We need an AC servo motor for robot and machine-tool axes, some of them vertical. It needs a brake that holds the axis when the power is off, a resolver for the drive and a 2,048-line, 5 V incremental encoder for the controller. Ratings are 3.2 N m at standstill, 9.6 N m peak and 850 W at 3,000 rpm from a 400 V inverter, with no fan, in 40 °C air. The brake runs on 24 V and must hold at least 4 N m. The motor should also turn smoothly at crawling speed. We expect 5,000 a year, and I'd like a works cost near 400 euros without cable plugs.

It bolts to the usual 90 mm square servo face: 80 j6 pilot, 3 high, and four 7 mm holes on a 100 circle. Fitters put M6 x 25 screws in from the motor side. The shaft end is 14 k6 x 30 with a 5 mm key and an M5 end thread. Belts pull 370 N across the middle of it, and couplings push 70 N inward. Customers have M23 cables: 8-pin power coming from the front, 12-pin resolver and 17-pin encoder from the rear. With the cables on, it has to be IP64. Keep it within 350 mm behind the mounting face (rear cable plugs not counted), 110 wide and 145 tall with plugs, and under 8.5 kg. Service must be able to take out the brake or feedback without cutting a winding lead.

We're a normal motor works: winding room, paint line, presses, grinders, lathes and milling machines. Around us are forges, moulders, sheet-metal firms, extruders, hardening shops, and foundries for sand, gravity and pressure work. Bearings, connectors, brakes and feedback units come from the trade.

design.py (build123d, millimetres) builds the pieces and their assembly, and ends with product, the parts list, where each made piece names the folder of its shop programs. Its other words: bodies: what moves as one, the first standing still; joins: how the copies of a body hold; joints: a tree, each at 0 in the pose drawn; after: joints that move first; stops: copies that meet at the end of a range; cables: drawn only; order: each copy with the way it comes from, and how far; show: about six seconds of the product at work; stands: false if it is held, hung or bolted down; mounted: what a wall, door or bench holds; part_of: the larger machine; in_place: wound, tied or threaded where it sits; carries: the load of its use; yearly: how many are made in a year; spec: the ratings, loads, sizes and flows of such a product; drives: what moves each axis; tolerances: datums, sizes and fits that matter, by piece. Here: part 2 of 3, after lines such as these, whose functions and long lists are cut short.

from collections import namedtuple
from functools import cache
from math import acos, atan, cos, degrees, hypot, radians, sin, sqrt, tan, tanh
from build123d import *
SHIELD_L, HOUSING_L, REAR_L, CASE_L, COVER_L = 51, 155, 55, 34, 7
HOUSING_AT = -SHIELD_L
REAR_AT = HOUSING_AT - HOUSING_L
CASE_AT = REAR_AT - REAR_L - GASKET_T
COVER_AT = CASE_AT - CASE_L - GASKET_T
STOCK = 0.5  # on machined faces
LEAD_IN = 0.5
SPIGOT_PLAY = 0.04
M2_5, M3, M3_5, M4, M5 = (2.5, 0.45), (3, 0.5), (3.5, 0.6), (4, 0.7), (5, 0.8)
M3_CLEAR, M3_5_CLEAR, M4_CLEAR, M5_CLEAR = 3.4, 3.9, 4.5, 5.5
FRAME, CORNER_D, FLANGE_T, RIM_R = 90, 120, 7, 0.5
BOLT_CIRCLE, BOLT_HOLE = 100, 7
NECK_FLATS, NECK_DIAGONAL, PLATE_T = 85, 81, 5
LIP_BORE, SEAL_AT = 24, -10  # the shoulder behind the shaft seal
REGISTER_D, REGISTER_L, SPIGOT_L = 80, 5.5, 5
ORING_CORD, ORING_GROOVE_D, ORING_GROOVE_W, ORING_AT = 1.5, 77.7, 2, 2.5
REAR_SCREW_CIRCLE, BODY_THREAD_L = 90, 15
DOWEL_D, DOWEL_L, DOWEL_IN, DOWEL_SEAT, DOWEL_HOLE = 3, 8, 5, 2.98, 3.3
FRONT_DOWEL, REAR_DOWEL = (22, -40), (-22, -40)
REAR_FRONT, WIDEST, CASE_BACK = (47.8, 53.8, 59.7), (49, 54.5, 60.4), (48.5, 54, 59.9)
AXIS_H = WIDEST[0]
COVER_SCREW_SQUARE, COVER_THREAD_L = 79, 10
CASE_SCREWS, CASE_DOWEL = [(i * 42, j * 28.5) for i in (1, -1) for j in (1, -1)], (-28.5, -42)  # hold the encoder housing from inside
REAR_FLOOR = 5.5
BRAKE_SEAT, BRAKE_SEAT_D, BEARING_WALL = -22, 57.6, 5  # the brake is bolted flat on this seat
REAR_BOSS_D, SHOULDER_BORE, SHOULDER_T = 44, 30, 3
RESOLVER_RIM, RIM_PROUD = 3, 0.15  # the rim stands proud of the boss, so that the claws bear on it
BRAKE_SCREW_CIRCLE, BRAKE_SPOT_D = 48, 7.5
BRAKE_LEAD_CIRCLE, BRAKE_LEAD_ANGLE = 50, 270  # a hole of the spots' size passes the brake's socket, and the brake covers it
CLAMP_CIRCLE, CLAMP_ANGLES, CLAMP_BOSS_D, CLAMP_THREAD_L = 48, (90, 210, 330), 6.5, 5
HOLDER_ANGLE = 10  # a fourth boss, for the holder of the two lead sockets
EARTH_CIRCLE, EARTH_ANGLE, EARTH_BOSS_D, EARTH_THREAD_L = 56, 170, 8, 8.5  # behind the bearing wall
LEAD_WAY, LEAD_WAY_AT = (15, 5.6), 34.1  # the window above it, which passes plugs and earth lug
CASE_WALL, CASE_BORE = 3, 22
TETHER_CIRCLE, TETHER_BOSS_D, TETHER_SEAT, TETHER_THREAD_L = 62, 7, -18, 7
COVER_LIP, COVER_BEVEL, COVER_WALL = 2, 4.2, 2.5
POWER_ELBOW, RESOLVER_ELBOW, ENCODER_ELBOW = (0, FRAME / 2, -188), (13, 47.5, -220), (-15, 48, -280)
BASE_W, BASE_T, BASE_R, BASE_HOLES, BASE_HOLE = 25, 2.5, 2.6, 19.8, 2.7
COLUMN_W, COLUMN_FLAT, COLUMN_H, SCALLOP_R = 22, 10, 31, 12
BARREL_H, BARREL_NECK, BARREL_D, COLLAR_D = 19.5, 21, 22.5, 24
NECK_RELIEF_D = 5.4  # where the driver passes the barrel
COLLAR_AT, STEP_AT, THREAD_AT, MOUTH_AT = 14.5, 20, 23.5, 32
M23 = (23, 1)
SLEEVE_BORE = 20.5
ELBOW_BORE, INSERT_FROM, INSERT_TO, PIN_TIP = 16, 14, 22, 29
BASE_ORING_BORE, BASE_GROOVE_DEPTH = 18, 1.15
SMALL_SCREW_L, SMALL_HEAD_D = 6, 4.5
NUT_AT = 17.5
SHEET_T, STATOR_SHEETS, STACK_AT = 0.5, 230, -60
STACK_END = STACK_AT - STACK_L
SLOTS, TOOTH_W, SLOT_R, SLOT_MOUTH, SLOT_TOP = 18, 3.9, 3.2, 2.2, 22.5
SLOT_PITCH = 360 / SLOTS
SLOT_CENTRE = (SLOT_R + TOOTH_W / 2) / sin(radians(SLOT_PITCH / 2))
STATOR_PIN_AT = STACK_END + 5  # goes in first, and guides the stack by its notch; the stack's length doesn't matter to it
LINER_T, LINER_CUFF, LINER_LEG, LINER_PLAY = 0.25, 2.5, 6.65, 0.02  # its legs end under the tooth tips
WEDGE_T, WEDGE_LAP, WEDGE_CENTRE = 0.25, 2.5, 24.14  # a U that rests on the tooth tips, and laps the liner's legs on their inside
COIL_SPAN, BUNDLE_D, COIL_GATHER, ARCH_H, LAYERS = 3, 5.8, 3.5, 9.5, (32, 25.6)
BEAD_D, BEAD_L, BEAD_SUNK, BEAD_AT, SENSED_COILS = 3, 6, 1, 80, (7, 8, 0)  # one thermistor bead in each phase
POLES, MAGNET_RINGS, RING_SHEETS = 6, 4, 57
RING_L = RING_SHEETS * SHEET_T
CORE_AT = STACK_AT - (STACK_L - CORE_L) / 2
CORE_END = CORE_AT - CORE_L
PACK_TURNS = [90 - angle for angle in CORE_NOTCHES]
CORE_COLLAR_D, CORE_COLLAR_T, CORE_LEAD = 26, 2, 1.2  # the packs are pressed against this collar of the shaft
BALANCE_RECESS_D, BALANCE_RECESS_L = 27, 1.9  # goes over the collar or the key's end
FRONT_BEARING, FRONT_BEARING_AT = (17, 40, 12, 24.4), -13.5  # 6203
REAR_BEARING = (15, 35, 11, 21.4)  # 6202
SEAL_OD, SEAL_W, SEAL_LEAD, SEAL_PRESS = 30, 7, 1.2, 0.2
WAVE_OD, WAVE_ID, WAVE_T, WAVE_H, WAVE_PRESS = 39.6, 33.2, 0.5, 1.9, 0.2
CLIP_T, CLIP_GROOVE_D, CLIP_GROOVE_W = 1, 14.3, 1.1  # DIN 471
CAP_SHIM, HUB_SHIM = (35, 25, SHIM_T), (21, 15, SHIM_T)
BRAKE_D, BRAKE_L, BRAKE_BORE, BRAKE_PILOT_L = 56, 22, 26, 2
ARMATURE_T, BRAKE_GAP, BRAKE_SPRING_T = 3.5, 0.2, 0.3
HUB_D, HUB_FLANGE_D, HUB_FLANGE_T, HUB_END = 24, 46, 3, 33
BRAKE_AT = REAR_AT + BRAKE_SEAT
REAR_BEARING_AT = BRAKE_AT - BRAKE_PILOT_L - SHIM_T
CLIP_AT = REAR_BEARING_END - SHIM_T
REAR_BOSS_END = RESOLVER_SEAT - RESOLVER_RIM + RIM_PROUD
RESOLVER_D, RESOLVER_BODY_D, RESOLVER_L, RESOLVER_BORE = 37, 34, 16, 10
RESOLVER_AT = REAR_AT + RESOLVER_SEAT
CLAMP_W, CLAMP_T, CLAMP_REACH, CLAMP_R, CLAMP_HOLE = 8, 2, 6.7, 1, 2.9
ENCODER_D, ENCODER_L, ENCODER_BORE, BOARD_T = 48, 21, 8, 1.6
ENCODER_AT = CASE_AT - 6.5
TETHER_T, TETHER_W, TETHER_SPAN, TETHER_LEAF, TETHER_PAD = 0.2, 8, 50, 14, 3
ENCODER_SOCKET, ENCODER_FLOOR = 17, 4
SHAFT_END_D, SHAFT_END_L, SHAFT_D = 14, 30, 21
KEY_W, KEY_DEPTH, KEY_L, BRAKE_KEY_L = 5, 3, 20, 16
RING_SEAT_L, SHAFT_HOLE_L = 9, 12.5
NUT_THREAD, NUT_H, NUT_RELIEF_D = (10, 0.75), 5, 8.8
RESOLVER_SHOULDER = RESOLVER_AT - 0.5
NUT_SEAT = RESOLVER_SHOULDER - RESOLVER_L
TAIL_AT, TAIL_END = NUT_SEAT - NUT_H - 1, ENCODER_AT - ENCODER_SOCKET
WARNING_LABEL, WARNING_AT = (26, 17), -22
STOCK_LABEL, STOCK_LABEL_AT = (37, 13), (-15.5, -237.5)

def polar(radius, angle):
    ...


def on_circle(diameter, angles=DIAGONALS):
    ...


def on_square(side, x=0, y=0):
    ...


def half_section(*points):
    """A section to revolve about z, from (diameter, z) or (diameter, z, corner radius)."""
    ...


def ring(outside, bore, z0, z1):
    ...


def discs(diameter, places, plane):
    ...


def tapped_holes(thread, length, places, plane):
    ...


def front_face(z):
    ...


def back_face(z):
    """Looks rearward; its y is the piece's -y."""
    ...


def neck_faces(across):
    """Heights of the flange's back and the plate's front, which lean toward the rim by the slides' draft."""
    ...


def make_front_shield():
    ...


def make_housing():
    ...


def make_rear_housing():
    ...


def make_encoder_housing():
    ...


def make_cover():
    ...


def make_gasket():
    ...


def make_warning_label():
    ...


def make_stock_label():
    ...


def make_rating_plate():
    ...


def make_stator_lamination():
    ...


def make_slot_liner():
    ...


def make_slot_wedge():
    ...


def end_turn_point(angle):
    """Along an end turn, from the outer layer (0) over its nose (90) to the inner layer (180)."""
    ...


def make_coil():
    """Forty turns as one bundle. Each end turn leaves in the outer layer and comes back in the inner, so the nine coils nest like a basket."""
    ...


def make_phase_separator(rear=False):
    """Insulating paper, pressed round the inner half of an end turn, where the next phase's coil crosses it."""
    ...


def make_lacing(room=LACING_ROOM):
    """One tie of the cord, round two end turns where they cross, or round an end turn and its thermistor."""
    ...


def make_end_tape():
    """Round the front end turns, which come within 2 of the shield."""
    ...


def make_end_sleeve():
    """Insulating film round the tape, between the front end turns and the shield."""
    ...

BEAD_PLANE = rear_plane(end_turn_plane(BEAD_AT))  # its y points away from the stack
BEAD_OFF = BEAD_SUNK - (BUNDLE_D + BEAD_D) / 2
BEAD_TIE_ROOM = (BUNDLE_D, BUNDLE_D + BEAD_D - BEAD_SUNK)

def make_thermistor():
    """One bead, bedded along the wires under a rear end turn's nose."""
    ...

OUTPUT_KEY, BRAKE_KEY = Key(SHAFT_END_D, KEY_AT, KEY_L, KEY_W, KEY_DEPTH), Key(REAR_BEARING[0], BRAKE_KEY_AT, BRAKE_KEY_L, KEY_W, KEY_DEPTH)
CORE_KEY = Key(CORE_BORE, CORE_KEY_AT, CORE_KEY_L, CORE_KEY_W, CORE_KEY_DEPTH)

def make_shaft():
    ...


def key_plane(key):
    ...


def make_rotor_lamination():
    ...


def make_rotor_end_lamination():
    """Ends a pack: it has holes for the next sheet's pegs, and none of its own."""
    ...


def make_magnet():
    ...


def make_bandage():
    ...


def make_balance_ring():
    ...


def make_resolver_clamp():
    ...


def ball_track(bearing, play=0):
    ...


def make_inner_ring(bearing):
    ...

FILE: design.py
def make_outer_ring(bearing):
    """With the balls and both seals."""
    _, outside, width, over = bearing
    lip, race = over + 0.5, outside - 7
    with BuildPart() as outer:
        revolve(half_section((lip, 0.3), (race, 0.3), (race, 0), (outside - 0.6, 0), (outside, 0.3), (outside, width - 0.3), (outside - 0.6, width),
                             (race, width), (race, width - 0.3), (lip, width - 0.3)))
        revolve(ball_track(bearing))
    return outer.part


def make_shaft_seal():
    """Its rubber rim is oversize; the sprung side, at +z, faces the weather."""
    r, h, w = FRONT_BEARING[0] / 2, (SEAL_OD + SEAL_PRESS - FRONT_BEARING[0]) / 2, SEAL_W
    case = [(0.93, 0), (1, 0.1), (1, 0.9), (0.93, 1), (0.76, 1), (0.72, 0.95), (0.72, 0.28)]
    lip = [(0.3, 0.28), (0.25, 0.42), (0.3, 0.56), (0.3, 0.76), (0.36, 0.8), (0.36, 0.88), (0.3, 0.95), (0.23, 0.95), (0, 0.72), (0.205, 0.28), (0.22, 0)]
    with BuildPart() as seal:
        with BuildSketch(Plane.XZ):
            Polygon(*[(r + a * h, b * w) for a, b in case], *[(r + a * w, b * w) for a, b in lip], align=None)
            with Locations((r + 0.34 * w, 0.66 * w)):
                Circle(0.07 * w)  # garter spring
        revolve(axis=Axis.Z)
    return seal.part


def make_wave_washer():
    """Its crests reach a little into the seat that they press on."""
    wave = (WAVE_H + WAVE_PRESS - WAVE_T) / 2
    rims = [Edge.make_spline([(*polar(d / 2, a), wave + wave * cos(radians(3 * a))) for a in range(0, 360, 10)], periodic=True) for d in (WAVE_ID, WAVE_OD)]
    with BuildPart() as washer:
        extrude(Face.make_surface_from_curves(*rims), amount=WAVE_T, dir=(0, 0, 1))
    return washer.part


def make_circlip():
    inner, lug, back, hole, wide, gap = CLIP_GROOVE_D / 2, 3.6, 2.2, 1.7, 3.4, 3.3
    across = (gap + wide) / 2
    down = sqrt((inner + lug - hole) ** 2 - across**2)
    with BuildPart() as clip:
        with BuildSketch() as flat:
            with Locations((0, 0.2 * back)):
                Circle(inner + 0.8 * back)
            with Locations((-across, -0.6 * inner), (across, -0.6 * inner)):
                Rectangle(wide, inner + lug, align=(Align.CENTER, Align.MAX))
            Circle(inner + lug, mode=Mode.INTERSECT)
            Circle(inner, mode=Mode.SUBTRACT)
            Rectangle(gap, inner + 2 * lug, align=(Align.CENTER, Align.MAX), mode=Mode.SUBTRACT)
            fillet(flat.vertices(), 0.15 * back)
            with Locations((-across, -down), (across, -down)):
                Circle(hole / 2, mode=Mode.SUBTRACT)
        extrude(amount=CLIP_T)
    return clip.part


def make_key(size):
    with BuildPart() as key:
        with BuildSketch():
            SlotOverall(size.length, size.width)
        extrude(amount=size.width)
        chamfer(key.edges().group_by(Axis.Z)[0] + key.edges().group_by(Axis.Z)[-1], 0.3)
    return key.part


def make_oring(bore):
    with BuildPart() as oring:
        Torus((bore + ORING_CORD) / 2, ORING_CORD / 2)
    return oring.part


def make_dowel():
    with BuildPart() as dowel:
        Cylinder(DOWEL_D / 2, DOWEL_L, align=(Align.CENTER, Align.CENTER, Align.MIN))
        chamfer(dowel.edges().filter_by(GeomType.CIRCLE), 0.3)
    return dowel.part


def make_screw(d, length, head_d, head_h, drive):
    """Bearing face on z = 0. The drive is a hexagon "socket", a "star" or a "slot"."""
    with BuildPart() as screw:
        crown = {"socket": 0.1 * d, "star": 0.55 * head_h, "slot": 0.2 * head_h}[drive]
        revolve(half_section((0, -length), (0.76 * d, -length), (d, 0.12 * d - length), (d, 0), (head_d, 0), (head_d, head_h, crown), (0, head_h)))
        with BuildSketch(front_face(head_h)):
            if drive == "socket":
                RegularPolygon(0.4 * d, 6, major_radius=False)
            elif drive == "star":
                Circle(0.5 * d)
                with PolarLocations(0.55 * d, 6):
                    Circle(0.19 * d, mode=Mode.SUBTRACT)
            else:
                Rectangle(0.3 * d, head_d + 1)
        extrude(amount=-0.5 * head_h, mode=Mode.SUBTRACT)
    return screw.part


def make_resolver_nut():
    with BuildPart() as nut:
        with BuildSketch():
            RegularPolygon(8, 6, major_radius=False)
        extrude(amount=NUT_H)
        revolve(half_section((NUT_THREAD[0], 0), (16, 0), (19, 1.2), (19, NUT_H - 1.2), (16, NUT_H), (NUT_THREAD[0], NUT_H)), mode=Mode.INTERSECT)
    return nut.part


LUG_W, LUG_T, LUG_END, LUG_TUBE = 8, 0.8, 11, 3.4
SEALING_RING, LOCK_WASHER = (9, 5.2, 1), (8, 4.3, 0.5)  # outside, bore, thickness: DIN 7603, DIN 6798 A


def make_washer(size, teeth=0):
    outside, bore, thickness = size
    with BuildPart() as washer:
        with BuildSketch():
            Circle(outside / 2)
            Circle(bore / 2, mode=Mode.SUBTRACT)
            if teeth:
                with PolarLocations(outside / 2, teeth):
                    Rectangle(2, 0.3, mode=Mode.SUBTRACT)
        extrude(amount=thickness)
    return washer.part


def make_earth_lug():
    with BuildPart() as lug:
        with BuildSketch():
            Circle(LUG_W / 2)
            Rectangle(LUG_END - 4, LUG_TUBE - 1, align=(Align.MIN, Align.CENTER))
            Circle(4.3 / 2, mode=Mode.SUBTRACT)
        extrude(amount=LUG_T)
        with BuildSketch(Plane.YZ.offset(LUG_END)):
            with Locations((0, LUG_TUBE / 2 + 0.1)):
                Circle(LUG_TUBE / 2)
                Circle(1, mode=Mode.SUBTRACT)
        extrude(amount=-5)
    return lug.part


# ================================================================ bought: brake, resolver, encoder
BRAKE_THREAD_L, BRAKE_RIVETS = 9, 38


def make_brake_body():
    """Mounting face on z = 0; the coil and magnets lie between its two pole rings."""
    pilot = REAR_BEARING[1] - SPIGOT_PLAY
    with BuildPart() as body:
        revolve(half_section((SHOULDER_BORE, -BRAKE_PILOT_L), (pilot - 0.6, -BRAKE_PILOT_L), (pilot, 0.3 - BRAKE_PILOT_L), (pilot, 0), (BRAKE_D, 0), (BRAKE_D, BRAKE_L),
                             (BRAKE_D - 7, BRAKE_L), (BRAKE_D - 7, BRAKE_L - 1.5), (BRAKE_D - 14, BRAKE_L - 1.5), (BRAKE_D - 14, BRAKE_L), (BRAKE_BORE + 6, BRAKE_L),
                             (BRAKE_BORE, BRAKE_L - 3), (BRAKE_BORE, 0), (SHOULDER_BORE, 0)))
        add(tapped_holes(M4, BRAKE_THREAD_L, on_circle(BRAKE_SCREW_CIRCLE), back_face(0)), mode=Mode.SUBTRACT)
    return body.part


def make_brake_armature():
    """With its flat spring."""
    with BuildPart() as armature:
        revolve(ring(BRAKE_D, HUB_D + 0.2, 0, ARMATURE_T))
        revolve(ring(HUB_FLANGE_D, BRAKE_BORE + 4, ARMATURE_T, ARMATURE_T + BRAKE_SPRING_T))
        extrude(discs(4.1, on_circle(BRAKE_RIVETS, CLAMP_ANGLES), front_face(ARMATURE_T + BRAKE_SPRING_T)), amount=-3, mode=Mode.SUBTRACT)
    return armature.part


def make_brake_hub():
    """Its nose bears on the hub shim; three rivets drive the armature's spring."""
    flange, bore = BRAKE_L + ARMATURE_T + BRAKE_SPRING_T + BRAKE_GAP, REAR_BEARING[0] + 0.02
    with BuildPart() as hub:
        revolve(half_section((bore, -BRAKE_PILOT_L), (SHAFT_D, -BRAKE_PILOT_L), (HUB_D, 0), (HUB_D, flange), (HUB_FLANGE_D, flange), (HUB_FLANGE_D, flange + HUB_FLANGE_T),
                             (HUB_D, flange + HUB_FLANGE_T), (HUB_D, HUB_END), (bore + 2 * LEAD_IN, HUB_END), (bore, HUB_END - LEAD_IN)))
        extrude(discs(4, on_circle(BRAKE_RIVETS, CLAMP_ANGLES), front_face(flange)), amount=-2.5)
        with BuildSketch(front_face(HUB_END)):
            Rectangle(KEY_W + 0.02, REAR_BEARING[0] / 2 + 2.3, align=(Align.CENTER, Align.MIN))
        extrude(amount=-HUB_END - BRAKE_PILOT_L, mode=Mode.SUBTRACT)
    return hub.part


def make_resolver_stator():
    rim = RESOLVER_D - 0.03
    with BuildPart() as stator:
        revolve(half_section((SHOULDER_BORE, 0), (rim - 0.6, 0), (rim, -0.3), (rim, -RESOLVER_RIM), (RESOLVER_BODY_D, -RESOLVER_RIM), (RESOLVER_BODY_D, -RESOLVER_L),
                             (RESOLVER_BODY_D - 3, -RESOLVER_L), (RESOLVER_BODY_D - 3, 1 - RESOLVER_L), (22, 1 - RESOLVER_L), (22, -1), (SHOULDER_BORE, -1)))
    return stator.part


def make_resolver_rotor():
    with BuildPart() as rotor:
        revolve(half_section((RESOLVER_BORE, 0), (14, 0), (14, -1), (21.4, -1), (21.4, -6), (19, -6), (19, -8), (21.4, -8), (21.4, 2 - RESOLVER_L), (14, 2 - RESOLVER_L),
                             (14, -RESOLVER_L), (RESOLVER_BORE, -RESOLVER_L)))
    return rotor.part


ENCODER_HUB_D = 14


def make_encoder_tether():
    """A ring with four folded leaves: two to the housing, which give sideways, and two to the encoder, which give up and down. 20 N/mm either way, and stiff in torsion."""
    d, t, seat = TETHER_SPAN, TETHER_T, CASE_AT + TETHER_SEAT - ENCODER_AT
    fold = [(ENCODER_D - 6, -t), (ENCODER_D - 6, 0), (d + 2 * t, 0, 0.4 + t)]
    foot = TETHER_CIRCLE + TETHER_BOSS_D
    to_housing = half_section(*fold, (d + 2 * t, seat, 0.4), (foot, seat), (foot, seat - t), (d, seat - t, 0.4 + t), (d, -t, 0.4))
    to_encoder = half_section(*fold, (d + 2 * t, -TETHER_LEAF), (d, -TETHER_LEAF), (d, -t, 0.4))
    with BuildPart() as tether:
        revolve(ring(ENCODER_D - 2, ENCODER_D - 20, -t, 0))
        for turn, leaf in ((0, to_housing), (90, to_encoder), (180, to_housing), (270, to_encoder)):
            extrude(Rot(0, 0, turn) * leaf, amount=TETHER_W / 2, both=True)
        extrude(discs(3.2, on_circle(TETHER_CIRCLE, (0, 180)), front_face(seat)), amount=-t, mode=Mode.SUBTRACT)
    return tether.part


def make_encoder_body():
    """The tether's leaves are riveted to its two pads."""
    bore, floor = ENCODER_HUB_D + 0.1, -14
    with BuildPart() as body:
        revolve(half_section((bore, -1), (ENCODER_D - 24, -1), (ENCODER_D - 24, -2), (ENCODER_D, -2), (ENCODER_D, -ENCODER_L),
                             (ENCODER_D - 4, -ENCODER_L), (ENCODER_D - 4, floor), (bore, floor)))
        with BuildSketch(front_face(-TETHER_LEAF)):
            with PolarLocations(TETHER_SPAN / 2 - 1, 2, 90):
                Rectangle(2, TETHER_W)
        extrude(amount=TETHER_PAD)
    return body.part


def make_encoder_hub():
    """With its glass code disc."""
    end = -ENCODER_SOCKET - ENCODER_FLOOR
    with BuildPart() as hub:
        revolve(half_section((ENCODER_BORE + 1, 0), (ENCODER_HUB_D + 3, 0), (ENCODER_HUB_D + 3, -0.95), (ENCODER_HUB_D, -0.95), (ENCODER_HUB_D, -14.05), (20, -14.05), (20, -18), (40, -18),
                             (40, -19), (ENCODER_HUB_D - 2, -19), (ENCODER_HUB_D - 2, end), (M4_CLEAR, end), (M4_CLEAR, -ENCODER_SOCKET), (ENCODER_BORE, -ENCODER_SOCKET), (ENCODER_BORE, -0.5)))
    return hub.part


HEADER_AT, HEADER = (-12, 8), (14, 5, 4)


def make_encoder_board():
    """With its sensor chip, line driver and cable header."""
    with BuildPart() as board:
        revolve(ring(ENCODER_D, ENCODER_HUB_D, -BOARD_T, 0))
        for place, size in ((HEADER_AT, HEADER), ((13, 0), (8, 8, 1.5)), ((0, -15), (10, 4, 1.5)), ((-14, -7), (3, 6, 2))):
            with Locations((*place, -BOARD_T)):
                Box(*size, align=(Align.CENTER, Align.CENTER, Align.MAX))
    return board.part


# ================================================================ bought: connectors
# Two-pole connectors inside the rear housing, for brake and thermistors
LEAD_PLUG, LEAD_SOCKET_L, LEAD_PLUG_L, LEAD_NOSE_L, LEAD_PITCH = (4, 5.6), 9, 5, 4, 2
HOLDER_T, HOLDER_WALL, HOLDER_REACH, HOLDER_L = 2, 1.2, 9, 6
SOCKET_PLACES = [(HOLDER_REACH, side * (LEAD_PLUG[1] + HOLDER_WALL) / 2) for side in (-1, 1)]


def lead_nose(code):
    """The missing corner keys it, and differs between the two circuits."""
    with BuildSketch() as section:
        Rectangle(LEAD_PLUG[0] - 1.2, LEAD_PLUG[1] - 1.2)
        chamfer(section.vertices().sort_by_distance((10, 10 * code, 0))[0], 1)
    return section.sketch


def make_lead_socket(code):
    """Its mouth is on z = 0."""
    with BuildPart() as socket:
        with BuildSketch():
            RectangleRounded(*LEAD_PLUG, 0.4)
        extrude(amount=LEAD_SOCKET_L)
        extrude(lead_nose(code), amount=LEAD_NOSE_L, dir=(0, 0, 1), mode=Mode.SUBTRACT)
    return socket.part


def make_lead_plug(code):
    with BuildPart() as plug:
        with BuildSketch():
            RectangleRounded(*LEAD_PLUG, 0.4)
        extrude(amount=-LEAD_PLUG_L)
        extrude(lead_nose(code), amount=LEAD_NOSE_L - 0.2, dir=(0, 0, 1))
    return plug.part


def make_socket_holder():
    """Its foot lies on z = 0; each socket is pushed into a sleeve."""
    size = [v + 2 * HOLDER_WALL for v in LEAD_PLUG]
    with BuildPart() as holder:
        with BuildSketch():
            Circle(CLAMP_BOSS_D / 2 - 0.5)
            Rectangle(HOLDER_REACH, CLAMP_BOSS_D - 1, align=(Align.MIN, Align.CENTER))
            Circle(CLAMP_HOLE / 2, mode=Mode.SUBTRACT)
        extrude(amount=-HOLDER_T)
        with BuildSketch(front_face(-HOLDER_T)):
            with Locations(*SOCKET_PLACES):
                RectangleRounded(*size, 0.5)
        extrude(amount=HOLDER_L)
        with BuildSketch(front_face(-HOLDER_T)):
            with Locations(*SOCKET_PLACES):
                RectangleRounded(*LEAD_PLUG, 0.4)
        extrude(amount=HOLDER_L, mode=Mode.SUBTRACT)
    return holder.part


def barrel_plane(at=0):
    return Plane((at, 0, BARREL_H), x_dir=(0, 1, 0), z_dir=(1, 0, 0))


def make_elbow(bare=False):
    """The receptacle's shell: seat on z = 0, barrel along +x."""
    d, pitch = M23
    turns = [(d - depth, THREAD_AT + k * pitch + along) for k in range(8) for depth, along in ((0, 0.3), (1.1, 0.7), (0, 1.1))][:-2] if bare else [(d, MOUTH_AT - 0.5)]
    half, flat = COLUMN_W / 2, COLUMN_FLAT / 2
    scallop = (half + flat) / sqrt(2) + sqrt(SCALLOP_R**2 - (half - flat) ** 2 / 2)
    with BuildPart() as barrel:
        revolve(half_section((0, 0), (BARREL_NECK, 0), (BARREL_NECK, COLLAR_AT - 1), (BARREL_D, COLLAR_AT), (COLLAR_D, COLLAR_AT, 0.3), (COLLAR_D, COLLAR_AT + 1, 0.3),
                             (BARREL_D, COLLAR_AT + 1), (BARREL_D, STEP_AT - 1), (d, STEP_AT - 1), (d, STEP_AT), (BARREL_D - 1, STEP_AT), (BARREL_D - 1, THREAD_AT),
                             (d, THREAD_AT), *turns, (d - 1.1, MOUTH_AT), (SLEEVE_BORE, MOUTH_AT), (SLEEVE_BORE - 0.5, MOUTH_AT - 0.5), (SLEEVE_BORE - 0.5, INSERT_TO), (0, INSERT_TO)))
    with BuildPart() as elbow:
        with BuildSketch():
            Rectangle(COLUMN_W, COLUMN_W)
            with PolarLocations(scallop, 4, 45):
                Circle(SCALLOP_R, mode=Mode.SUBTRACT)
        extrude(amount=COLUMN_H)
        fillet(elbow.edges().group_by(Axis.Z)[-1], 0.5)
        with BuildSketch():
            RectangleRounded(BASE_W, BASE_W, BASE_R)
            with Locations(*on_square(BASE_HOLES)):
                Circle(BASE_HOLE / 2, mode=Mode.SUBTRACT)
        extrude(amount=BASE_T)
        fillet(elbow.faces().filter_by(Plane.XY).filter_by_position(Axis.Z, 1, BASE_T + 1)[0].outer_wire().edges(), 0.3)
        add(barrel_plane() * barrel.part)
        extrude(discs(ELBOW_BORE + 1, [(0, 0)], front_face(0)), amount=COLUMN_H - 2, mode=Mode.SUBTRACT)
        extrude(discs(NECK_RELIEF_D, on_square(BASE_HOLES), front_face(BASE_T)), amount=COLUMN_H, mode=Mode.SUBTRACT)
        with BuildSketch(barrel_plane()):
            Ellipse(ELBOW_BORE / 2 - 1.3, ELBOW_BORE / 2)
        extrude(amount=INSERT_FROM - 2.2, mode=Mode.SUBTRACT)
        extrude(discs(ELBOW_BORE - 1, [(0, 0)], barrel_plane(INSERT_FROM)), amount=-2.2, mode=Mode.SUBTRACT)
        extrude(discs(ELBOW_BORE + 2, [(0, 0)], barrel_plane(INSERT_FROM)), amount=INSERT_TO - INSERT_FROM, mode=Mode.SUBTRACT)
        revolve(ring(BASE_ORING_BORE + 4, BASE_ORING_BORE, 0, BASE_GROOVE_DEPTH), mode=Mode.SUBTRACT)
    return elbow.part


def pin_places(*circles):
    return [polar(radius, start + 360 * k / count) for count, radius, start in circles for k in range(count)]


PHASE_PINS, BRAKE_PINS = pin_places((4, 4.5, 45)), pin_places((4, 6, 0))
RESOLVER_PINS = pin_places((9, 5.5, 10), (3, 2, 90))
ENCODER_PINS = pin_places((11, 6, 90), (5, 3, 90), (1, 0, 0))
POWER_PIN_D, SIGNAL_PIN_D = 2, 1


def contact_holes(signal_pins, power_pins, z):
    with BuildSketch(front_face(z)) as holes:
        for d, pins in ((SIGNAL_PIN_D, signal_pins), (POWER_PIN_D, power_pins)):
            for place in pins:
                with Locations(place):
                    Circle(d / 2)
    return holes.sketch


def make_insert(signal_pins, power_pins=()):
    with BuildPart() as insert:
        extrude(discs(ELBOW_BORE + 2, [(0, 0)], front_face(INSERT_FROM)), amount=INSERT_TO - INSERT_FROM)
        extrude(contact_holes(signal_pins, power_pins, INSERT_FROM), amount=INSERT_TO - INSERT_FROM, mode=Mode.SUBTRACT)
    return insert.part


def make_pin(d):
    with BuildPart() as pin:
        revolve(half_section((0, INSERT_FROM - 2), (d + 0.7, INSERT_FROM - 2), (d + 0.7, INSERT_FROM), (d, INSERT_FROM), (d, PIN_TIP, 0.4 * d), (0, PIN_TIP)))
    return pin.part


def make_plug_insert(signal_pins, power_pins=()):
    """With its sockets."""
    with BuildPart() as insert:
        extrude(discs(ELBOW_BORE + 2, [(0, 0)], front_face(INSERT_TO + 0.2)), amount=MOUTH_AT + 6 - INSERT_TO - 0.2)
        extrude(contact_holes(signal_pins, power_pins, INSERT_TO), amount=PIN_TIP + 1 - INSERT_TO, mode=Mode.SUBTRACT)
    return insert.part


def nut_bore(end):
    return [(SLEEVE_BORE + 0.1, end), (SLEEVE_BORE + 0.1, MOUTH_AT + 2), (M23[0], MOUTH_AT + 2), (M23[0], STEP_AT + 0.5), (M23[0] + 0.4, STEP_AT + 0.5), (M23[0] + 0.4, NUT_AT)]


def plug_nose(end):
    """From the contact room round the nose and the collar that the coupling nut draws against the receptacle."""
    nose = SLEEVE_BORE - 0.7
    return [(ELBOW_BORE, MOUTH_AT + 6), (ELBOW_BORE + 2, MOUTH_AT + 6), (ELBOW_BORE + 2, INSERT_TO + 0.2), (nose, INSERT_TO + 0.2), (nose, MOUTH_AT), (M23[0] - 1, MOUTH_AT),
            (M23[0] - 1, MOUTH_AT + 2), (SLEEVE_BORE, MOUTH_AT + 2), (SLEEVE_BORE, end)]


POWER_NUT_D, POWER_NUT_END, POWER_PLUG_D, POWER_PLUG_END = 27.5, 38.5, 27, 92
SIGNAL_NUT_D, SIGNAL_NUT_END, SIGNAL_PLUG_D, SIGNAL_PLUG_END, SIGNAL_CABLE_D = 26, 36, 22.5, 69, 7.5
SIGNAL_PLUG_FLATS, SIGNAL_PLUG_TURN = 21, 25


def make_power_nut():
    d, end = POWER_NUT_D, POWER_NUT_END
    with BuildPart() as flute:
        revolve(half_section((0, NUT_AT - 1), (3, NUT_AT - 1), (3, end - 8, 12), (1.2, end - 1.5), (0, end - 1.5)))
    with BuildPart() as nut:
        revolve(half_section((d - 1, NUT_AT), (d, NUT_AT + 0.5), (d, end - 0.5), (d - 1, end), *nut_bore(end)))
        with PolarLocations(d / 2 + 0.6, 12):
            add(flute.part, mode=Mode.SUBTRACT)
    return nut.part


def make_power_plug():
    d, start, end = POWER_PLUG_D, POWER_NUT_END + 0.1, POWER_PLUG_END
    grooves = [p for z in (end - 12, end - 10, end - 8) for p in ((d, z), (d - 1, z + 0.6), (d, z + 1.2))]
    with BuildPart() as plug:
        revolve(half_section(*plug_nose(start), (d - 1, start), (d, start + 0.5), *grooves, (d, end, 2), (14, end), (14, end - 10), (d - 4, end - 14), (d - 4, start + 4), (ELBOW_BORE, start + 2)))
        with BuildSketch(front_face(start)):
            with PolarLocations(d / 2 + 7.85, 30):
                Circle(8)
        extrude(amount=end - 12.5 - start, mode=Mode.SUBTRACT)
        with Locations((d / 2, 0, end), (-d / 2, 0, end)):
            Box(1.6, 12, 13, mode=Mode.SUBTRACT)  # spanner flats
    return plug.part


def make_signal_nut():
    d, end = SIGNAL_NUT_D, SIGNAL_NUT_END
    with BuildPart() as nut:
        revolve(half_section((d - 1, NUT_AT), (d, NUT_AT + 0.5), (d, end - 2.5), (SIGNAL_PLUG_D + 0.5, end), *nut_bore(end)))
        with BuildSketch(front_face(NUT_AT)):
            with PolarLocations(d / 2 + 0.5, 16):
                RectangleRounded(2, 3, 0.5)
        extrude(amount=end - NUT_AT, mode=Mode.SUBTRACT)
    return nut.part


def make_signal_plug():
    d, start, end = SIGNAL_PLUG_D, SIGNAL_NUT_END + 0.3, SIGNAL_PLUG_END
    grooves = [p for z in (start + 5.5, start + 13) for p in ((d, z), (d - 0.8, z + 0.4), (d, z + 0.8))]
    with BuildPart() as plug:
        revolve(half_section(*plug_nose(start), (d, start), *grooves, (d, end - 11, 28), (15.5, end, 0.8), (10, end), (10, end - 3), (SIGNAL_CABLE_D, end - 3),
                             (SIGNAL_CABLE_D, end - 12), (ELBOW_BORE, end - 16)))
        with BuildSketch(front_face(start + 5.9)):
            with PolarLocations(SIGNAL_PLUG_FLATS / 2 + 1, 2, SIGNAL_PLUG_TURN):
                Rectangle(2, d)
        extrude(amount=7.5, mode=Mode.SUBTRACT)  # spanner flats, between the two grooves
    return plug.part


def make_cable_stub():
    with BuildPart() as stub:
        extrude(discs(SIGNAL_CABLE_D, [(0, 0)], front_face(SIGNAL_PLUG_END + 2.5)), amount=-14)
    return stub.part


# ================================================================ places
MOTOR = Plane((0, 0, AXIS_H), x_dir=(0, 1, 0), z_dir=(1, 0, 0)).location


def at(z, x=0, y=0, turn=0):
    return MOTOR * Pos(x, y, z) * Rot(0, 0, turn)


def rearward(z, x=0, y=0, turn=0):
    return at(z, x, y, turn) * Rot(180, 0, 0)


def seat_of(elbow, turn):
    across, height, station = elbow
    return Pos(station, across, AXIS_H + height) * Rot(0, 0, turn)


POWER, RESOLVER, ENCODER = seat_of(POWER_ELBOW, 0), seat_of(RESOLVER_ELBOW, 180), seat_of(ENCODER_ELBOW, 180)
BARREL = barrel_plane().location


def on_rear_flat(station, across, turn):
    """On a drafted flat of the rear housing; turn 0 is its top."""
    slope = (WIDEST[0] - REAR_FRONT[0]) / (REAR_L + 2 * STOCK)
    height = REAR_FRONT[0] + slope * (REAR_AT + STOCK - station)
    return at(station, turn=turn) * Plane((across, height, 0), x_dir=(0, -slope, 1), z_dir=(0, 1, slope)).location


COILS = SLOTS // 2
CROSSING = SLOT_PITCH / 2  # from a coil's first slot to where it passes over its neighbour
LACING_OUT = end_turn_point(degrees(acos(1 - 2 * CROSSING / (COIL_SPAN * SLOT_PITCH)))).Z
EARTH_LUG_TURN = 95
BOSS_END_AT = REAR_AT + REAR_BOSS_END
HOLDER = Pos(*polar(CLAMP_CIRCLE / 2, HOLDER_ANGLE), BOSS_END_AT) * Rot(0, 0, HOLDER_ANGLE)
BRAKE_SOCKET, SENSOR_SOCKET = (HOLDER * Pos(x, y, -HOLDER_T) for x, y in SOCKET_PLACES)
CLAMP_SLOPE = RIM_PROUD / ((CLAMP_CIRCLE + CLAMP_BOSS_D - RESOLVER_D) / 2)  # heel on the boss, toe on the rim
CLAMP_AT = BOSS_END_AT - CLAMP_SLOPE * CLAMP_BOSS_D / 2
EARTH_AT = polar(EARTH_CIRCLE / 2, EARTH_ANGLE)

FRONT_SCREW_AT = neck_faces(BOLT_CIRCLE / sqrt(2) - 6)[1]


# ================================================================ leads, in the motor's coordinates
def spot(radius, angle, z):
    return (*polar(radius, angle), z)


def lead(d, colour, *corners):
    """A lead through these corners, each rounded to a little over three diameters."""
    points = [(MOTOR * Pos(*c)).position for c in corners]
    ways = [(b - a).normalized() for a, b in zip(points, points[1:])]
    through = [(points[0], ways[0])]
    for corner, before, after in zip(points[1:], ways, ways[1:]):
        cut = max(3.4 * d * tan(radians(before.get_angle(after) / 2)), 1)
        through += [(corner - before * cut, before), (corner + after * cut, after)]
    through.append((points[-1], ways[-1]))
    return {"d": d, "finish": f"{colour} plastic", "through": [["frame", [round(v, 2) for v in p], [round(v, 3) for v in w]] for p, w in through]}


def up_to_pin(elbow, way, pin, x, z, foot=38.5):
    """From under the lead hole, up the elbow's column and along its barrel to a pin's crimp."""
    across, seat, station = elbow
    pin_x, pin_y = across + way * pin[0], seat + BARREL_H + pin[1]
    return [(x, foot, z), (x, seat + 3, z), (across + 0.8 * way * pin[0], pin_y, z), (pin_x, pin_y, station + way * (INSERT_FROM - 2))]


def nose(coil):
    """The angle at which a coil's end turn stands out furthest."""
    return 2 * SLOT_PITCH * coil + COIL_SPAN * SLOT_PITCH / 2


def link(first, second, radius):
    """Sleeved winding wire, laid over the rear end turns from one coil to another."""
    top = STACK_END - end_turn_point(90).Z - BUNDLE_D / 2
    a, b, middle = nose(first), nose(second), sum(LAYERS) / 2
    count = round((b - a) / 20)
    over = [spot(radius, a + 10 + (b - a - 20) * k / (count - 1), top - 1.2) for k in range(count)]
    return lead(1.2, "yellow", spot(middle, a, top), *over, spot(middle, b, top))


def through_lead_way(x, y=LEAD_WAY_AT):
    """Along the guard, from the stator's side of the window to the bearing wall."""
    return [(x, y, REAR_AT + SPIGOT_L + 1), (x, y, BRAKE_AT)]


def at_connector(socket, pole, z):
    return tuple((socket * Pos(0, pole * LEAD_PITCH / 2, z)).position)


def into_plug(socket, pole):
    """The last turn of the service loop, and the plug's end."""
    return [at_connector(socket, pole, -LEAD_PLUG_L - 4.3), at_connector(socket, pole, -LEAD_PLUG_L)]


def out_of_socket(socket, pole):
    return [at_connector(socket, pole, LEAD_SOCKET_L), at_connector(socket, pole, LEAD_SOCKET_L + 4.3)]


def at_bead(coil, side):
    """Out from one end of a thermistor bead, between the end turns to the housing's wall."""
    start = (Pos(0, 0, STACK_END) * Rot(0, 0, 2 * SLOT_PITCH * coil) * BEAD_PLANE.location * Pos(0, BEAD_OFF - 1.3, side * (BEAD_L / 2 - 0.5))).position
    angle = nose(coil) - 3 + 2 * side
    return [tuple(start), spot(37, angle, STACK_END - 9)]


def round_the_head(start, end, z, radius=37):
    count = round(abs(end - start) / 20)
    return [spot(radius, start + (end - start) * k / count, z) for k in range(count + 1)]


def leads():
    power_z, resolver_z, encoder_z = POWER_ELBOW[2], RESOLVER_ELBOW[2], ENCODER_ELBOW[2]
    lug, back = Vector(*EARTH_AT, BOSS_END_AT - LUG_TUBE / 2), Vector(*polar(1, EARTH_LUG_TURN))
    out = [
        lead(1.7, "black", spot(34.2, 137, power_z - 2), spot(37.2, 120, power_z - 2), *up_to_pin(POWER_ELBOW, 1, PHASE_PINS[2], -4, power_z - 1, 37)),
        lead(1.7, "brown", *up_to_pin(POWER_ELBOW, 1, PHASE_PINS[0], 0, power_z - 0.5, 34.6)),
        lead(1.7, "grey", spot(34.4, 52, power_z - 1), spot(37.2, 66, power_z - 1), *up_to_pin(POWER_ELBOW, 1, PHASE_PINS[3], 4, power_z - 1, 37)),
        lead(1.7, "green", tuple(lug + back * LUG_END), tuple(lug + back * (LUG_END + 14)), (-14, 37, lug.Z), *through_lead_way(-3.5)[::-1],
             *up_to_pin(POWER_ELBOW, 1, PHASE_PINS[1], -3, power_z - 4, 35.5)),
    ]
    for colour, pole, pin in (("red", -1, BRAKE_PINS[1]), ("blue", 1, BRAKE_PINS[0])):
        x, y, z = 0.7 * pole - 0.8, LEAD_WAY_AT, BOSS_END_AT - HOLDER_T - LEAD_PLUG_L - 4.3
        out.append(lead(1.2, colour, *up_to_pin(POWER_ELBOW, 1, pin, x, power_z - 5.5, 35.5)[::-1], *through_lead_way(x), (x, y, REAR_AT - 33 + 0.7 * pole), spot(37, 60, REAR_AT - 34 + 0.7 * pole),
                        spot(40 - 0.7 * pole, 28, REAR_AT - 40), spot(40 - 0.7 * pole, 12, z), *into_plug(BRAKE_SOCKET, pole)))
        start = Vector(spot(BRAKE_LEAD_CIRCLE / 2 - 0.7 * pole, BRAKE_LEAD_ANGLE, BRAKE_AT))
        z = out_of_socket(BRAKE_SOCKET, pole)[1][2]
        out.append(lead(1.2, colour, tuple(start), (start.X, start.Y, z), *round_the_head(BRAKE_LEAD_ANGLE + 25, BRAKE_LEAD_ANGLE + 70, z, 33 - 0.7 * pole), *out_of_socket(BRAKE_SOCKET, pole)[::-1]))
    for phase, radius in zip((1, 2, 3), (26, 29, 32)):
        out += [link(phase, phase + 3, radius), link(phase + 3, phase + 6, radius)]
    out += [link(7, 8, 24.5), link(8, 9, 24.5)]  # the star point
    signal = sorted(RESOLVER_PINS[:9], reverse=True)
    for k, colour in enumerate(("red", "black", "yellow", "blue", "white", "grey")):
        x, z = RESOLVER_ELBOW[0] - 4.5 + 1.1 * k, RESOLVER_AT - RESOLVER_L + 4
        out.append(lead(0.9, colour, (x, sqrt(RESOLVER_BODY_D**2 / 4 - x**2), z), (x, 38.5, z), *up_to_pin(RESOLVER_ELBOW, -1, signal[k], x, resolver_z + 1)))
    for first, second in zip(SENSED_COILS, SENSED_COILS[1:]):  # the three beads lie in series
        out.append(lead(0.9, "orange", *at_bead(first, 1), spot(37.5, nose(first) + SLOT_PITCH - 3, STACK_END - 9), *at_bead(second, -1)[::-1]))
    for k, (pole, coil) in enumerate(((-1, SENSED_COILS[0]), (1, SENSED_COILS[-1]))):
        x, z, turn = 2.3 + 0.6 * pole, REAR_AT + SPIGOT_L + 4 - 0.5 * pole, BOSS_END_AT - HOLDER_T - LEAD_PLUG_L - 4.3
        start = (nose(coil) + 180) % 360 - 180 + 10
        out.append(lead(0.9, "orange", *at_bead(coil, pole), *round_the_head(start, 70, z), (x, LEAD_WAY_AT, z), *through_lead_way(x)[1:], (x, LEAD_WAY_AT, REAR_AT - 29.5 + 0.5 * pole),
                        spot(33.5, 60, REAR_AT - 31 + 0.5 * pole), spot(33 - 0.5 * pole, 46, turn), *into_plug(SENSOR_SOCKET, pole)))
        x, z = RESOLVER_ELBOW[0] + 2.5 + 1.1 * k, out_of_socket(SENSOR_SOCKET, pole)[1][2]
        out.append(lead(0.9, "orange", *out_of_socket(SENSOR_SOCKET, pole), spot(40.5 - 0.5 * pole, 48, z), (x, 38.5, z), *up_to_pin(RESOLVER_ELBOW, -1, signal[7 + k], x, resolver_z + 1)))
    signal = sorted(ENCODER_PINS[:8], reverse=True)
    for k, colour in enumerate(("red", "black", "purple", "brown", "grey", "pink", "blue", "white")):
        step, z = 1.1 * (k - 3.5), ENCODER_AT - ENCODER_L - BOARD_T - HEADER[2] / 2
        out.append(lead(0.9, colour, (HEADER_AT[0] + step, HEADER_AT[1] + HEADER[1] / 2, z), (HEADER_AT[0] + step, 28, z),
                        *up_to_pin(ENCODER_ELBOW, -1, signal[k], ENCODER_ELBOW[0] + step, encoder_z + 1, 36)))
    return out


if __name__ == "__main__":
    stator_lamination, liner, wedge, coil, lacing = make_stator_lamination(), make_slot_liner(), make_slot_wedge(), make_coil(), make_lacing()
    front_separator, rear_separator, thermistor, sensor_tie = make_phase_separator(), make_phase_separator(rear=True), make_thermistor(), make_lacing(BEAD_TIE_ROOM)
    rotor_lamination, end_lamination, magnet, balance_ring = make_rotor_lamination(), make_rotor_end_lamination(), make_magnet(), make_balance_ring()
    case_screw, hub_shim = make_screw(3, 10, 5.5, 3, "socket"), make_washer(HUB_SHIM)
    gasket, dowel, clamp, body_oring, elbow_oring = make_gasket(), make_dowel(), make_resolver_clamp(), make_oring(77), make_oring(BASE_ORING_BORE)
    front_screw, rear_screw, m4_screw = make_screw(5, 16, 8.5, 5, "socket"), make_screw(5, 20, 8.5, 5, "socket"), make_screw(4, 12, 7, 4, "socket")
    tether_screw, cover_screw, small_screw = make_screw(3, 6, 5.5, 3, "socket"), make_screw(3.5, 45, 6, 2.4, "slot"), make_screw(2.5, SMALL_SCREW_L, SMALL_HEAD_D, 1.85, "star")
    power_pin, signal_pin, sealing_ring, elbow = make_pin(POWER_PIN_D), make_pin(SIGNAL_PIN_D), make_washer(SEALING_RING), make_elbow()
    slots = [SLOT_PITCH * k for k in range(SLOTS)]
    assembly = Compound(children=[
        at(0) * make_front_shield(),  # Front shield-1
        at(HOUSING_AT) * make_housing(),  # Housing-1
        at(REAR_AT) * make_rear_housing(),  # Rear housing-1
        at(CASE_AT) * make_encoder_housing(),  # Encoder housing-1
        at(COVER_AT) * make_cover(),  # Cover-1
        *[at(z) * gasket for z in (CASE_AT, COVER_AT)],  # Gasket
        *[at(z) * body_oring for z in (HOUSING_AT - ORING_AT, REAR_AT + ORING_AT)],  # Spigot O-ring
        *[place * dowel for place in (at(HOUSING_AT - DOWEL_IN, *FRONT_DOWEL), rearward(REAR_AT + DOWEL_IN, *REAR_DOWEL), rearward(REAR_AT - REAR_L + DOWEL_IN, *CASE_DOWEL))],  # Dowel
        at(STATOR_PIN_AT, 0, -FRAME / 2) * Rot(-90, 0, 0) * dowel,  # Stator pin-1
        *[at(FRONT_SCREW_AT, x, y) * front_screw for x, y in on_circle(BOLT_CIRCLE)],  # Front screw
        *[rearward(REAR_AT - REAR_FLOOR, x, y) * sealing_ring for x, y in on_circle(REAR_SCREW_CIRCLE)],  # Sealing ring
        *[rearward(REAR_AT - REAR_FLOOR - SEALING_RING[2], x, y) * rear_screw for x, y in on_circle(REAR_SCREW_CIRCLE)],  # Rear screw
        *[rearward(CASE_AT - CASE_WALL, x, y) * case_screw for x, y in CASE_SCREWS],  # Encoder housing screw
        *[rearward(COVER_AT - COVER_LIP, x, y) * cover_screw for x, y in on_square(COVER_SCREW_SQUARE)],  # Cover screw
        *[at(STACK_AT - SHEET_T * (k + 1)) * stator_lamination for k in range(STATOR_SHEETS)],  # Stator lamination
        *[at(STACK_AT + LINER_CUFF, *polar(SLOT_CENTRE, a), a) * liner for a in slots],  # Slot liner
        *[at(STACK_AT + LINER_CUFF, *polar(WEDGE_CENTRE, a), a) * wedge for a in slots],  # Slot wedge
        *[at(STACK_AT, turn=a) * coil for a in slots[::2]],  # Stator coil
        *[at(z, *polar(sum(LAYERS) / 2, a + CROSSING), a + CROSSING) * lacing for z in (STACK_AT + LACING_OUT, STACK_END - LACING_OUT) for a in slots[::2]],  # Lacing
        *[at(STACK_AT, turn=a) * front_separator for a in slots[::2]],  # Front phase separator
        *[at(STACK_END, turn=a) * rear_separator for a in slots[::2]],  # Rear phase separator
        *[at(STACK_END, turn=slots[2 * k]) * thermistor for k in SENSED_COILS],  # Thermistor
        *[at(STACK_END, turn=slots[2 * k]) * BEAD_PLANE.location * Pos(0, (BEAD_SUNK - BEAD_D) / 2) * Rot(90, 0, 0) * sensor_tie for k in SENSED_COILS],  # Thermistor tie
        at(STACK_AT) * make_end_tape(),  # End turn tape-1
        at(STACK_AT) * make_end_sleeve(),  # End turn sleeve-1
        rearward(BOSS_END_AT, *EARTH_AT, EARTH_LUG_TURN) * make_earth_lug(),  # Earth lug-1
        rearward(BOSS_END_AT - LUG_T, *EARTH_AT) * make_washer(LOCK_WASHER, teeth=11),  # Earth washer-1
        rearward(BOSS_END_AT - LUG_T - LOCK_WASHER[2], *EARTH_AT) * make_screw(4, 8, 8, 3.1, "star"),  # Earth screw-1
        MOTOR * HOLDER * make_socket_holder(),  # Socket holder-1
        rearward(BOSS_END_AT - HOLDER_T, *polar(CLAMP_CIRCLE / 2, HOLDER_ANGLE)) * small_screw,  # Holder screw-1
        MOTOR * BRAKE_SOCKET * make_lead_socket(1),  # Brake socket-1
        MOTOR * BRAKE_SOCKET * make_lead_plug(1),  # Brake plug-1
        MOTOR * SENSOR_SOCKET * make_lead_socket(-1),  # Sensor socket-1
        MOTOR * SENSOR_SOCKET * make_lead_plug(-1),  # Sensor plug-1
        at(0) * make_shaft(),  # Shaft-1
        MOTOR * key_plane(OUTPUT_KEY).location * make_key(OUTPUT_KEY),  # Output key-1
        MOTOR * key_plane(CORE_KEY).location * make_key(CORE_KEY),  # Core key-1
        MOTOR * key_plane(BRAKE_KEY).location * make_key(BRAKE_KEY),  # Brake key-1
        *[at(CORE_AT - RING_L * r - SHEET_T, turn=turn) * end_lamination for r, turn in enumerate(PACK_TURNS)],  # Rotor end lamination
        *[at(CORE_AT - RING_L * r - SHEET_T * (k + 1), turn=turn) * rotor_lamination for r, turn in enumerate(PACK_TURNS) for k in range(1, RING_SHEETS)],  # Rotor lamination
        *[at(CORE_AT - RING_L * (r + 1), turn=turn + 360 * p / POLES) * magnet for r, turn in enumerate(PACK_TURNS) for p in range(POLES)],  # Rotor magnet
        at(CORE_AT) * make_bandage(),  # Bandage-1
        *[place * balance_ring for place in (at(CORE_AT), rearward(CORE_END - CORE_COLLAR_T + BALANCE_RECESS_L))],  # Balance ring
        at(SEAL_AT) * make_shaft_seal(),  # Shaft seal-1
        at(FRONT_BEARING_AT) * make_wave_washer(),  # Wave washer-1
        rearward(FRONT_BEARING_AT) * make_inner_ring(FRONT_BEARING),  # Front bearing inner ring-1
        rearward(FRONT_BEARING_AT) * make_outer_ring(FRONT_BEARING),  # Front bearing outer ring-1
        rearward(REAR_BEARING_AT) * make_inner_ring(REAR_BEARING),  # Rear bearing inner ring-1
        rearward(REAR_BEARING_AT) * make_outer_ring(REAR_BEARING),  # Rear bearing outer ring-1
        at(REAR_BEARING_AT) * make_washer(CAP_SHIM),  # Cap shim-1
        *[at(z) * hub_shim for z in (REAR_BEARING_AT, CLIP_AT)],  # Hub shim
        rearward(CLIP_AT) * make_circlip(),  # Circlip-1
        at(BRAKE_AT) * make_brake_body(),  # Brake body-1
        at(BRAKE_AT + BRAKE_L) * make_brake_armature(),  # Brake armature-1
        at(BRAKE_AT) * make_brake_hub(),  # Brake hub-1
        *[rearward(REAR_AT + BRAKE_SEAT - BEARING_WALL, x, y) * m4_screw for x, y in on_circle(BRAKE_SCREW_CIRCLE)],  # Brake screw
        at(RESOLVER_AT) * make_resolver_stator(),  # Resolver stator-1
        at(RESOLVER_SHOULDER) * make_resolver_rotor(),  # Resolver rotor-1
        rearward(NUT_SEAT) * make_resolver_nut(),  # Resolver nut-1
        *[rearward(CLAMP_AT, *polar(CLAMP_CIRCLE / 2, a), a) * Rot(0, degrees(atan(CLAMP_SLOPE)), 0) * clamp for a in CLAMP_ANGLES],  # Resolver clamp
        *[rearward(CLAMP_AT - CLAMP_T - CLAMP_SLOPE * SMALL_HEAD_D / 2, x, y) * small_screw for x, y in on_circle(CLAMP_CIRCLE, CLAMP_ANGLES)],  # Clamp screw
        at(ENCODER_AT) * make_encoder_tether(),  # Encoder tether-1
        at(ENCODER_AT) * make_encoder_body(),  # Encoder body-1
        at(ENCODER_AT - ENCODER_L) * make_encoder_board(),  # Encoder board-1
        at(ENCODER_AT) * make_encoder_hub(),  # Encoder hub-1
        rearward(TAIL_END - ENCODER_FLOOR) * m4_screw,  # Encoder screw-1
        *[rearward(CASE_AT + TETHER_SEAT - TETHER_T, x, y) * tether_screw for x, y in on_circle(TETHER_CIRCLE, (0, 180))],  # Tether screw
        POWER * elbow,  # Power elbow-1
        POWER * BARREL * make_insert(BRAKE_PINS, PHASE_PINS),  # Power insert-1
        *[POWER * BARREL * Pos(*p) * power_pin for p in PHASE_PINS],  # Power pin
        *[POWER * BARREL * Pos(*p) * signal_pin for p in BRAKE_PINS],  # Auxiliary pin
        RESOLVER * elbow,  # Resolver elbow-1
        RESOLVER * BARREL * make_insert(RESOLVER_PINS),  # Resolver insert-1
        *[RESOLVER * BARREL * Pos(*p) * signal_pin for p in RESOLVER_PINS],  # Resolver pin
        ENCODER * make_elbow(bare=True),  # Encoder elbow-1
        ENCODER * BARREL * make_insert(ENCODER_PINS),  # Encoder insert-1
        *[ENCODER * BARREL * Pos(*p) * signal_pin for p in ENCODER_PINS],  # Encoder pin
        *[seat * Pos(0, 0, BASE_GROOVE_DEPTH / 2) * elbow_oring for seat in (POWER, RESOLVER, ENCODER)],  # Elbow O-ring
        *[seat * Pos(x, y, BASE_T) * small_screw for seat in (POWER, RESOLVER, ENCODER) for x, y in on_square(BASE_HOLES)],  # Elbow screw
        POWER * BARREL * make_power_nut(),  # Power plug nut-1
        POWER * BARREL * make_power_plug(),  # Power plug-1
        POWER * BARREL * make_plug_insert(BRAKE_PINS, PHASE_PINS),  # Power plug insert-1
        RESOLVER * BARREL * make_signal_nut(),  # Signal plug nut-1
        RESOLVER * BARREL * make_signal_plug(),  # Signal plug-1
        RESOLVER * BARREL * make_plug_insert(RESOLVER_PINS),  # Signal plug insert-1
        RESOLVER * BARREL * make_cable_stub(),  # Cable stub-1
        Pos(WARNING_AT, 0, AXIS_H + NECK_FLATS / 2) * Rot(0, 0, 90) * make_warning_label(),  # Warning label-1
        on_rear_flat(STOCK_LABEL_AT[1], STOCK_LABEL_AT[0], 0) * make_stock_label(),  # Stock label-1
        on_rear_flat(REAR_AT - REAR_L / 2, 0, -90) * make_rating_plate(),  # Rating plate-1
    ])


# ================================================================ product
def copies(name, count, first=1):
    return [f"{name}-{k}" for k in range(first, first + count)]


def made(folder, material, finish, **more):
    return {"folder": folder, "material": material, "finish": finish, **more}


def bought(name, material, finish, grams, **more):
    return {"bought": name, "material": material, "finish": finish, "grams": grams, **more}


def thread(male, size, start, end, x=0, y=0):
    return {"male": male, "d": size[0], "pitch": size[1], "from": [x, y, start], "to": [x, y, end]}


def fit(diameter, z, band, angle=0):
    return {"at": [*polar(diameter / 2, angle), z], "size": band}


def put(names, way, travel):
    return {"put": [names] if isinstance(names, str) else names, "from": way, "travel": travel}


def elbow_steps(kind, k):
    return [put(f"Elbow O-ring-{k + 1}", UP, 10), put([f"{kind} elbow-1", f"{kind} insert-1", *CONTACTS[kind]], UP, 35), put(copies("Elbow screw", 4, 4 * k + 1), UP, 45)]


FRONT, REAR, UP, DOWN, FAR = [1, 0, 0], [-1, 0, 0], [0, 0, 1], [0, 0, -1], [0, 1, 0]
STATOR_STACK = copies("Stator lamination", STATOR_SHEETS)
PACKS = [[f"Rotor end lamination-{r + 1}", *copies("Rotor lamination", RING_SHEETS - 1, r * (RING_SHEETS - 1) + 1)] for r in range(MAGNET_RINGS)]
ROTOR_STACK = [sheet for pack in PACKS for sheet in pack]
SEPARATORS = copies("Front phase separator", COILS) + copies("Rear phase separator", COILS)
BEADS, BEAD_TIES = copies("Thermistor", len(SENSED_COILS)), copies("Thermistor tie", len(SENSED_COILS))
MAGNETS = copies("Rotor magnet", POLES * MAGNET_RINGS)
FRONT_SEAT_AT, REAR_SEAT_AT = FRONT_BEARING_AT - FRONT_BEARING[2] / 2, REAR_BEARING_AT - REAR_BEARING[2] / 2
SPIGOT_LANDS = [ORING_AT + side * (ORING_GROOVE_W / 2 + LEAD_IN) for side in (-1, 1)]
FRONT_BEARING_UNIT = "deep groove ball bearing 6203 sealed, 2RS C3, 17 x 40 x 12, 9.95 kN"
REAR_BEARING_UNIT = "deep groove ball bearing 6202 sealed, 2RS C3, 15 x 35 x 11, 8.06 kN"
BRAKE = "permanent-magnet holding brake 56, 5 N m, 24 V 12 W, bore 15"
RESOLVER_UNIT = "frameless resolver size 15, two poles, 7 V 10 kHz, bore 10"
ENCODER_UNIT = "hollow-shaft incremental encoder 48, 2048 lines, 5 V, bore 8, with spring tether"
POWER_SOCKET, POWER_PLUG = "angled M23 power receptacle, 4 + 4 pins, 630 V 20 A", "M23 power plug, 4 + 4 sockets, 630 V 20 A"
RESOLVER_SOCKET, SIGNAL_PLUG = "angled M23 signal receptacle, 12 pins, 160 V 7 A", "M23 signal plug, 12 sockets, 160 V 7 A"
ENCODER_SOCKET_UNIT = "angled M23 signal receptacle, 17 pins, 125 V 7 A"
CONTACTS = {"Power": copies("Power pin", len(PHASE_PINS)) + copies("Auxiliary pin", len(BRAKE_PINS)),
            "Resolver": copies("Resolver pin", len(RESOLVER_PINS)), "Encoder": copies("Encoder pin", len(ENCODER_PINS))}
M23_MALE = [{**thread(True, M23, 0, 0), "from": [THREAD_AT, 0, BARREL_H], "to": [MOUTH_AT, 0, BARREL_H]}]
M23_FEMALE = [thread(False, M23, STEP_AT + 0.5, MOUTH_AT + 2)]
CORD = bought("polyester lacing cord 0.6", "polyester twine", "#e6dcb8 plastic", 0.02, flexible=True)
PHASE_PAPER = bought("aramid insulating paper 0.18, class H, strip 11 wide, cut to 18", "aramid paper", "#efe6c8 plastic", 0.03, flexible=True)
SMALL_SCREW = bought("ISO14580 M2.5x6 hexalobular cheese head screw, with locking patch", "steel", "black paint", 0.4, threads=[thread(True, M2_5, 0, -SMALL_SCREW_L)])

product = {
    "name": "AC servo motor, 90 mm frame, 3.2 N m, with brake, resolver and encoder",
    "yearly": 5000,
    "pieces": {
        "Front shield": made("front_shield", "aluminium A380", "black paint"),
        "Housing": made("housing", "aluminium 6063-T6", "black paint"),
        "Rear housing": made("rear_housing", "aluminium A380", "black paint"),
        "Encoder housing": made("encoder_housing", "aluminium A380", "black paint"),
        "Cover": made("cover", "aluminium A380", "black paint"),
        "Gasket": made("gasket", "card", "#2a211c card"),  # oil-proof gasket paper
        "Stator lamination": made("stator_lamination", "electrical steel M400-50A", "steel"),
        "Slot liner": made("slot_liner", "PET", "white plastic", flexible=True),
        "Slot wedge": made("slot_wedge", "PET", "white plastic", flexible=True),
        "Shaft": made("shaft", "steel C45", "bright steel", threads=[thread(False, M5, SHAFT_END_L, SHAFT_END_L - SHAFT_HOLE_L)]),
        "Rotor lamination": made("rotor_lamination", "electrical steel M400-50A", "steel"),
        "Rotor end lamination": made("rotor_end_lamination", "electrical steel M400-50A", "steel"),
        "Balance ring": made("balance_ring", "brass C360", "brass"),
        "Resolver clamp": made("resolver_clamp", "structural steel S355", "zinc steel"),
        "Warning label": made("warning_label", "PET", "white plastic"),  # printed with the hot-surface sign
        "Stock label": made("stock_label", "PET", "white plastic"),
        "Rating plate": made("rating_plate", "PET", "light grey plastic"),
        # only the wire is bought: the maker winds the coils
        "Stator coil": bought("enamelled copper wire 0.75, class H, wound to a motor coil of 40 turns", "copper", "copper", 54),
        "Front phase separator": PHASE_PAPER,
        "Rear phase separator": PHASE_PAPER,
        "Lacing": CORD,
        "Thermistor tie": CORD,
        "End turn tape": bought("polyester-glass insulating tape 19 x 0.15, two turns", "polyester", "#e6dcb8 plastic", 1.8, flexible=True),
        "End turn sleeve": bought("polyester insulating film 0.125, strip 23 wide, two turns", "PET", "white plastic", 1.8, flexible=True),
        "Thermistor": bought("bead of a triple PTC thermistor 130 C, DIN 44082, sleeved for 2.5 kV", "ceramic in epoxy", "blue plastic", 0.1),  # trips 25 K under the insulation's class
        "Brake socket": bought("two-pole wire socket, 2 mm pitch, 3 A, 125 C, coding A", "PA6-GF30", "white plastic", 0.3),
        "Brake plug": bought("two-pole wire plug, 2 mm pitch, 3 A, 125 C, coding A", "PA6-GF30", "white plastic", 0.3),
        "Sensor socket": bought("two-pole wire socket, 2 mm pitch, 3 A, 125 C, coding B", "PA6-GF30", "orange plastic", 0.3),
        "Sensor plug": bought("two-pole wire plug, 2 mm pitch, 3 A, 125 C, coding B", "PA6-GF30", "orange plastic", 0.3),
        "Socket holder": bought("screw-on holder for two wire sockets of 2 mm pitch", "PA6-GF30", "white plastic", 0.5),
        "Rotor magnet": bought("neodymium arc magnet N38SH, R20.7 x 3 x 50 deg x 28", "neodymium", "nickel", 10.6),
        "Bandage": bought("glass banding tape with epoxy, three layers", "glass fibre", "#c9b977 plastic", 8, flexible=True),  # hard once it is cured
        "Front bearing inner ring": bought(FRONT_BEARING_UNIT, "bearing steel 100Cr6", "bright steel", 19),
        "Front bearing outer ring": bought(FRONT_BEARING_UNIT, "bearing steel 100Cr6", "bright steel", 46),
        "Rear bearing inner ring": bought(REAR_BEARING_UNIT, "bearing steel 100Cr6", "bright steel", 13),
        "Rear bearing outer ring": bought(REAR_BEARING_UNIT, "bearing steel 100Cr6", "bright steel", 32),
        "Shaft seal": bought("rotary shaft seal 17 x 30 x 7, type A, nbr", "rubber", "black rubber", 7.4),  # its lip and the room behind it are packed with bearing grease, as a coupling brings no oil
        "Wave washer": bought("wave spring washer for bearing 6203, 39.6 x 33.2 x 0.5, free height 3.5, 70 N at 1.9", "spring steel", "bright steel", 1.4, flexible=True),
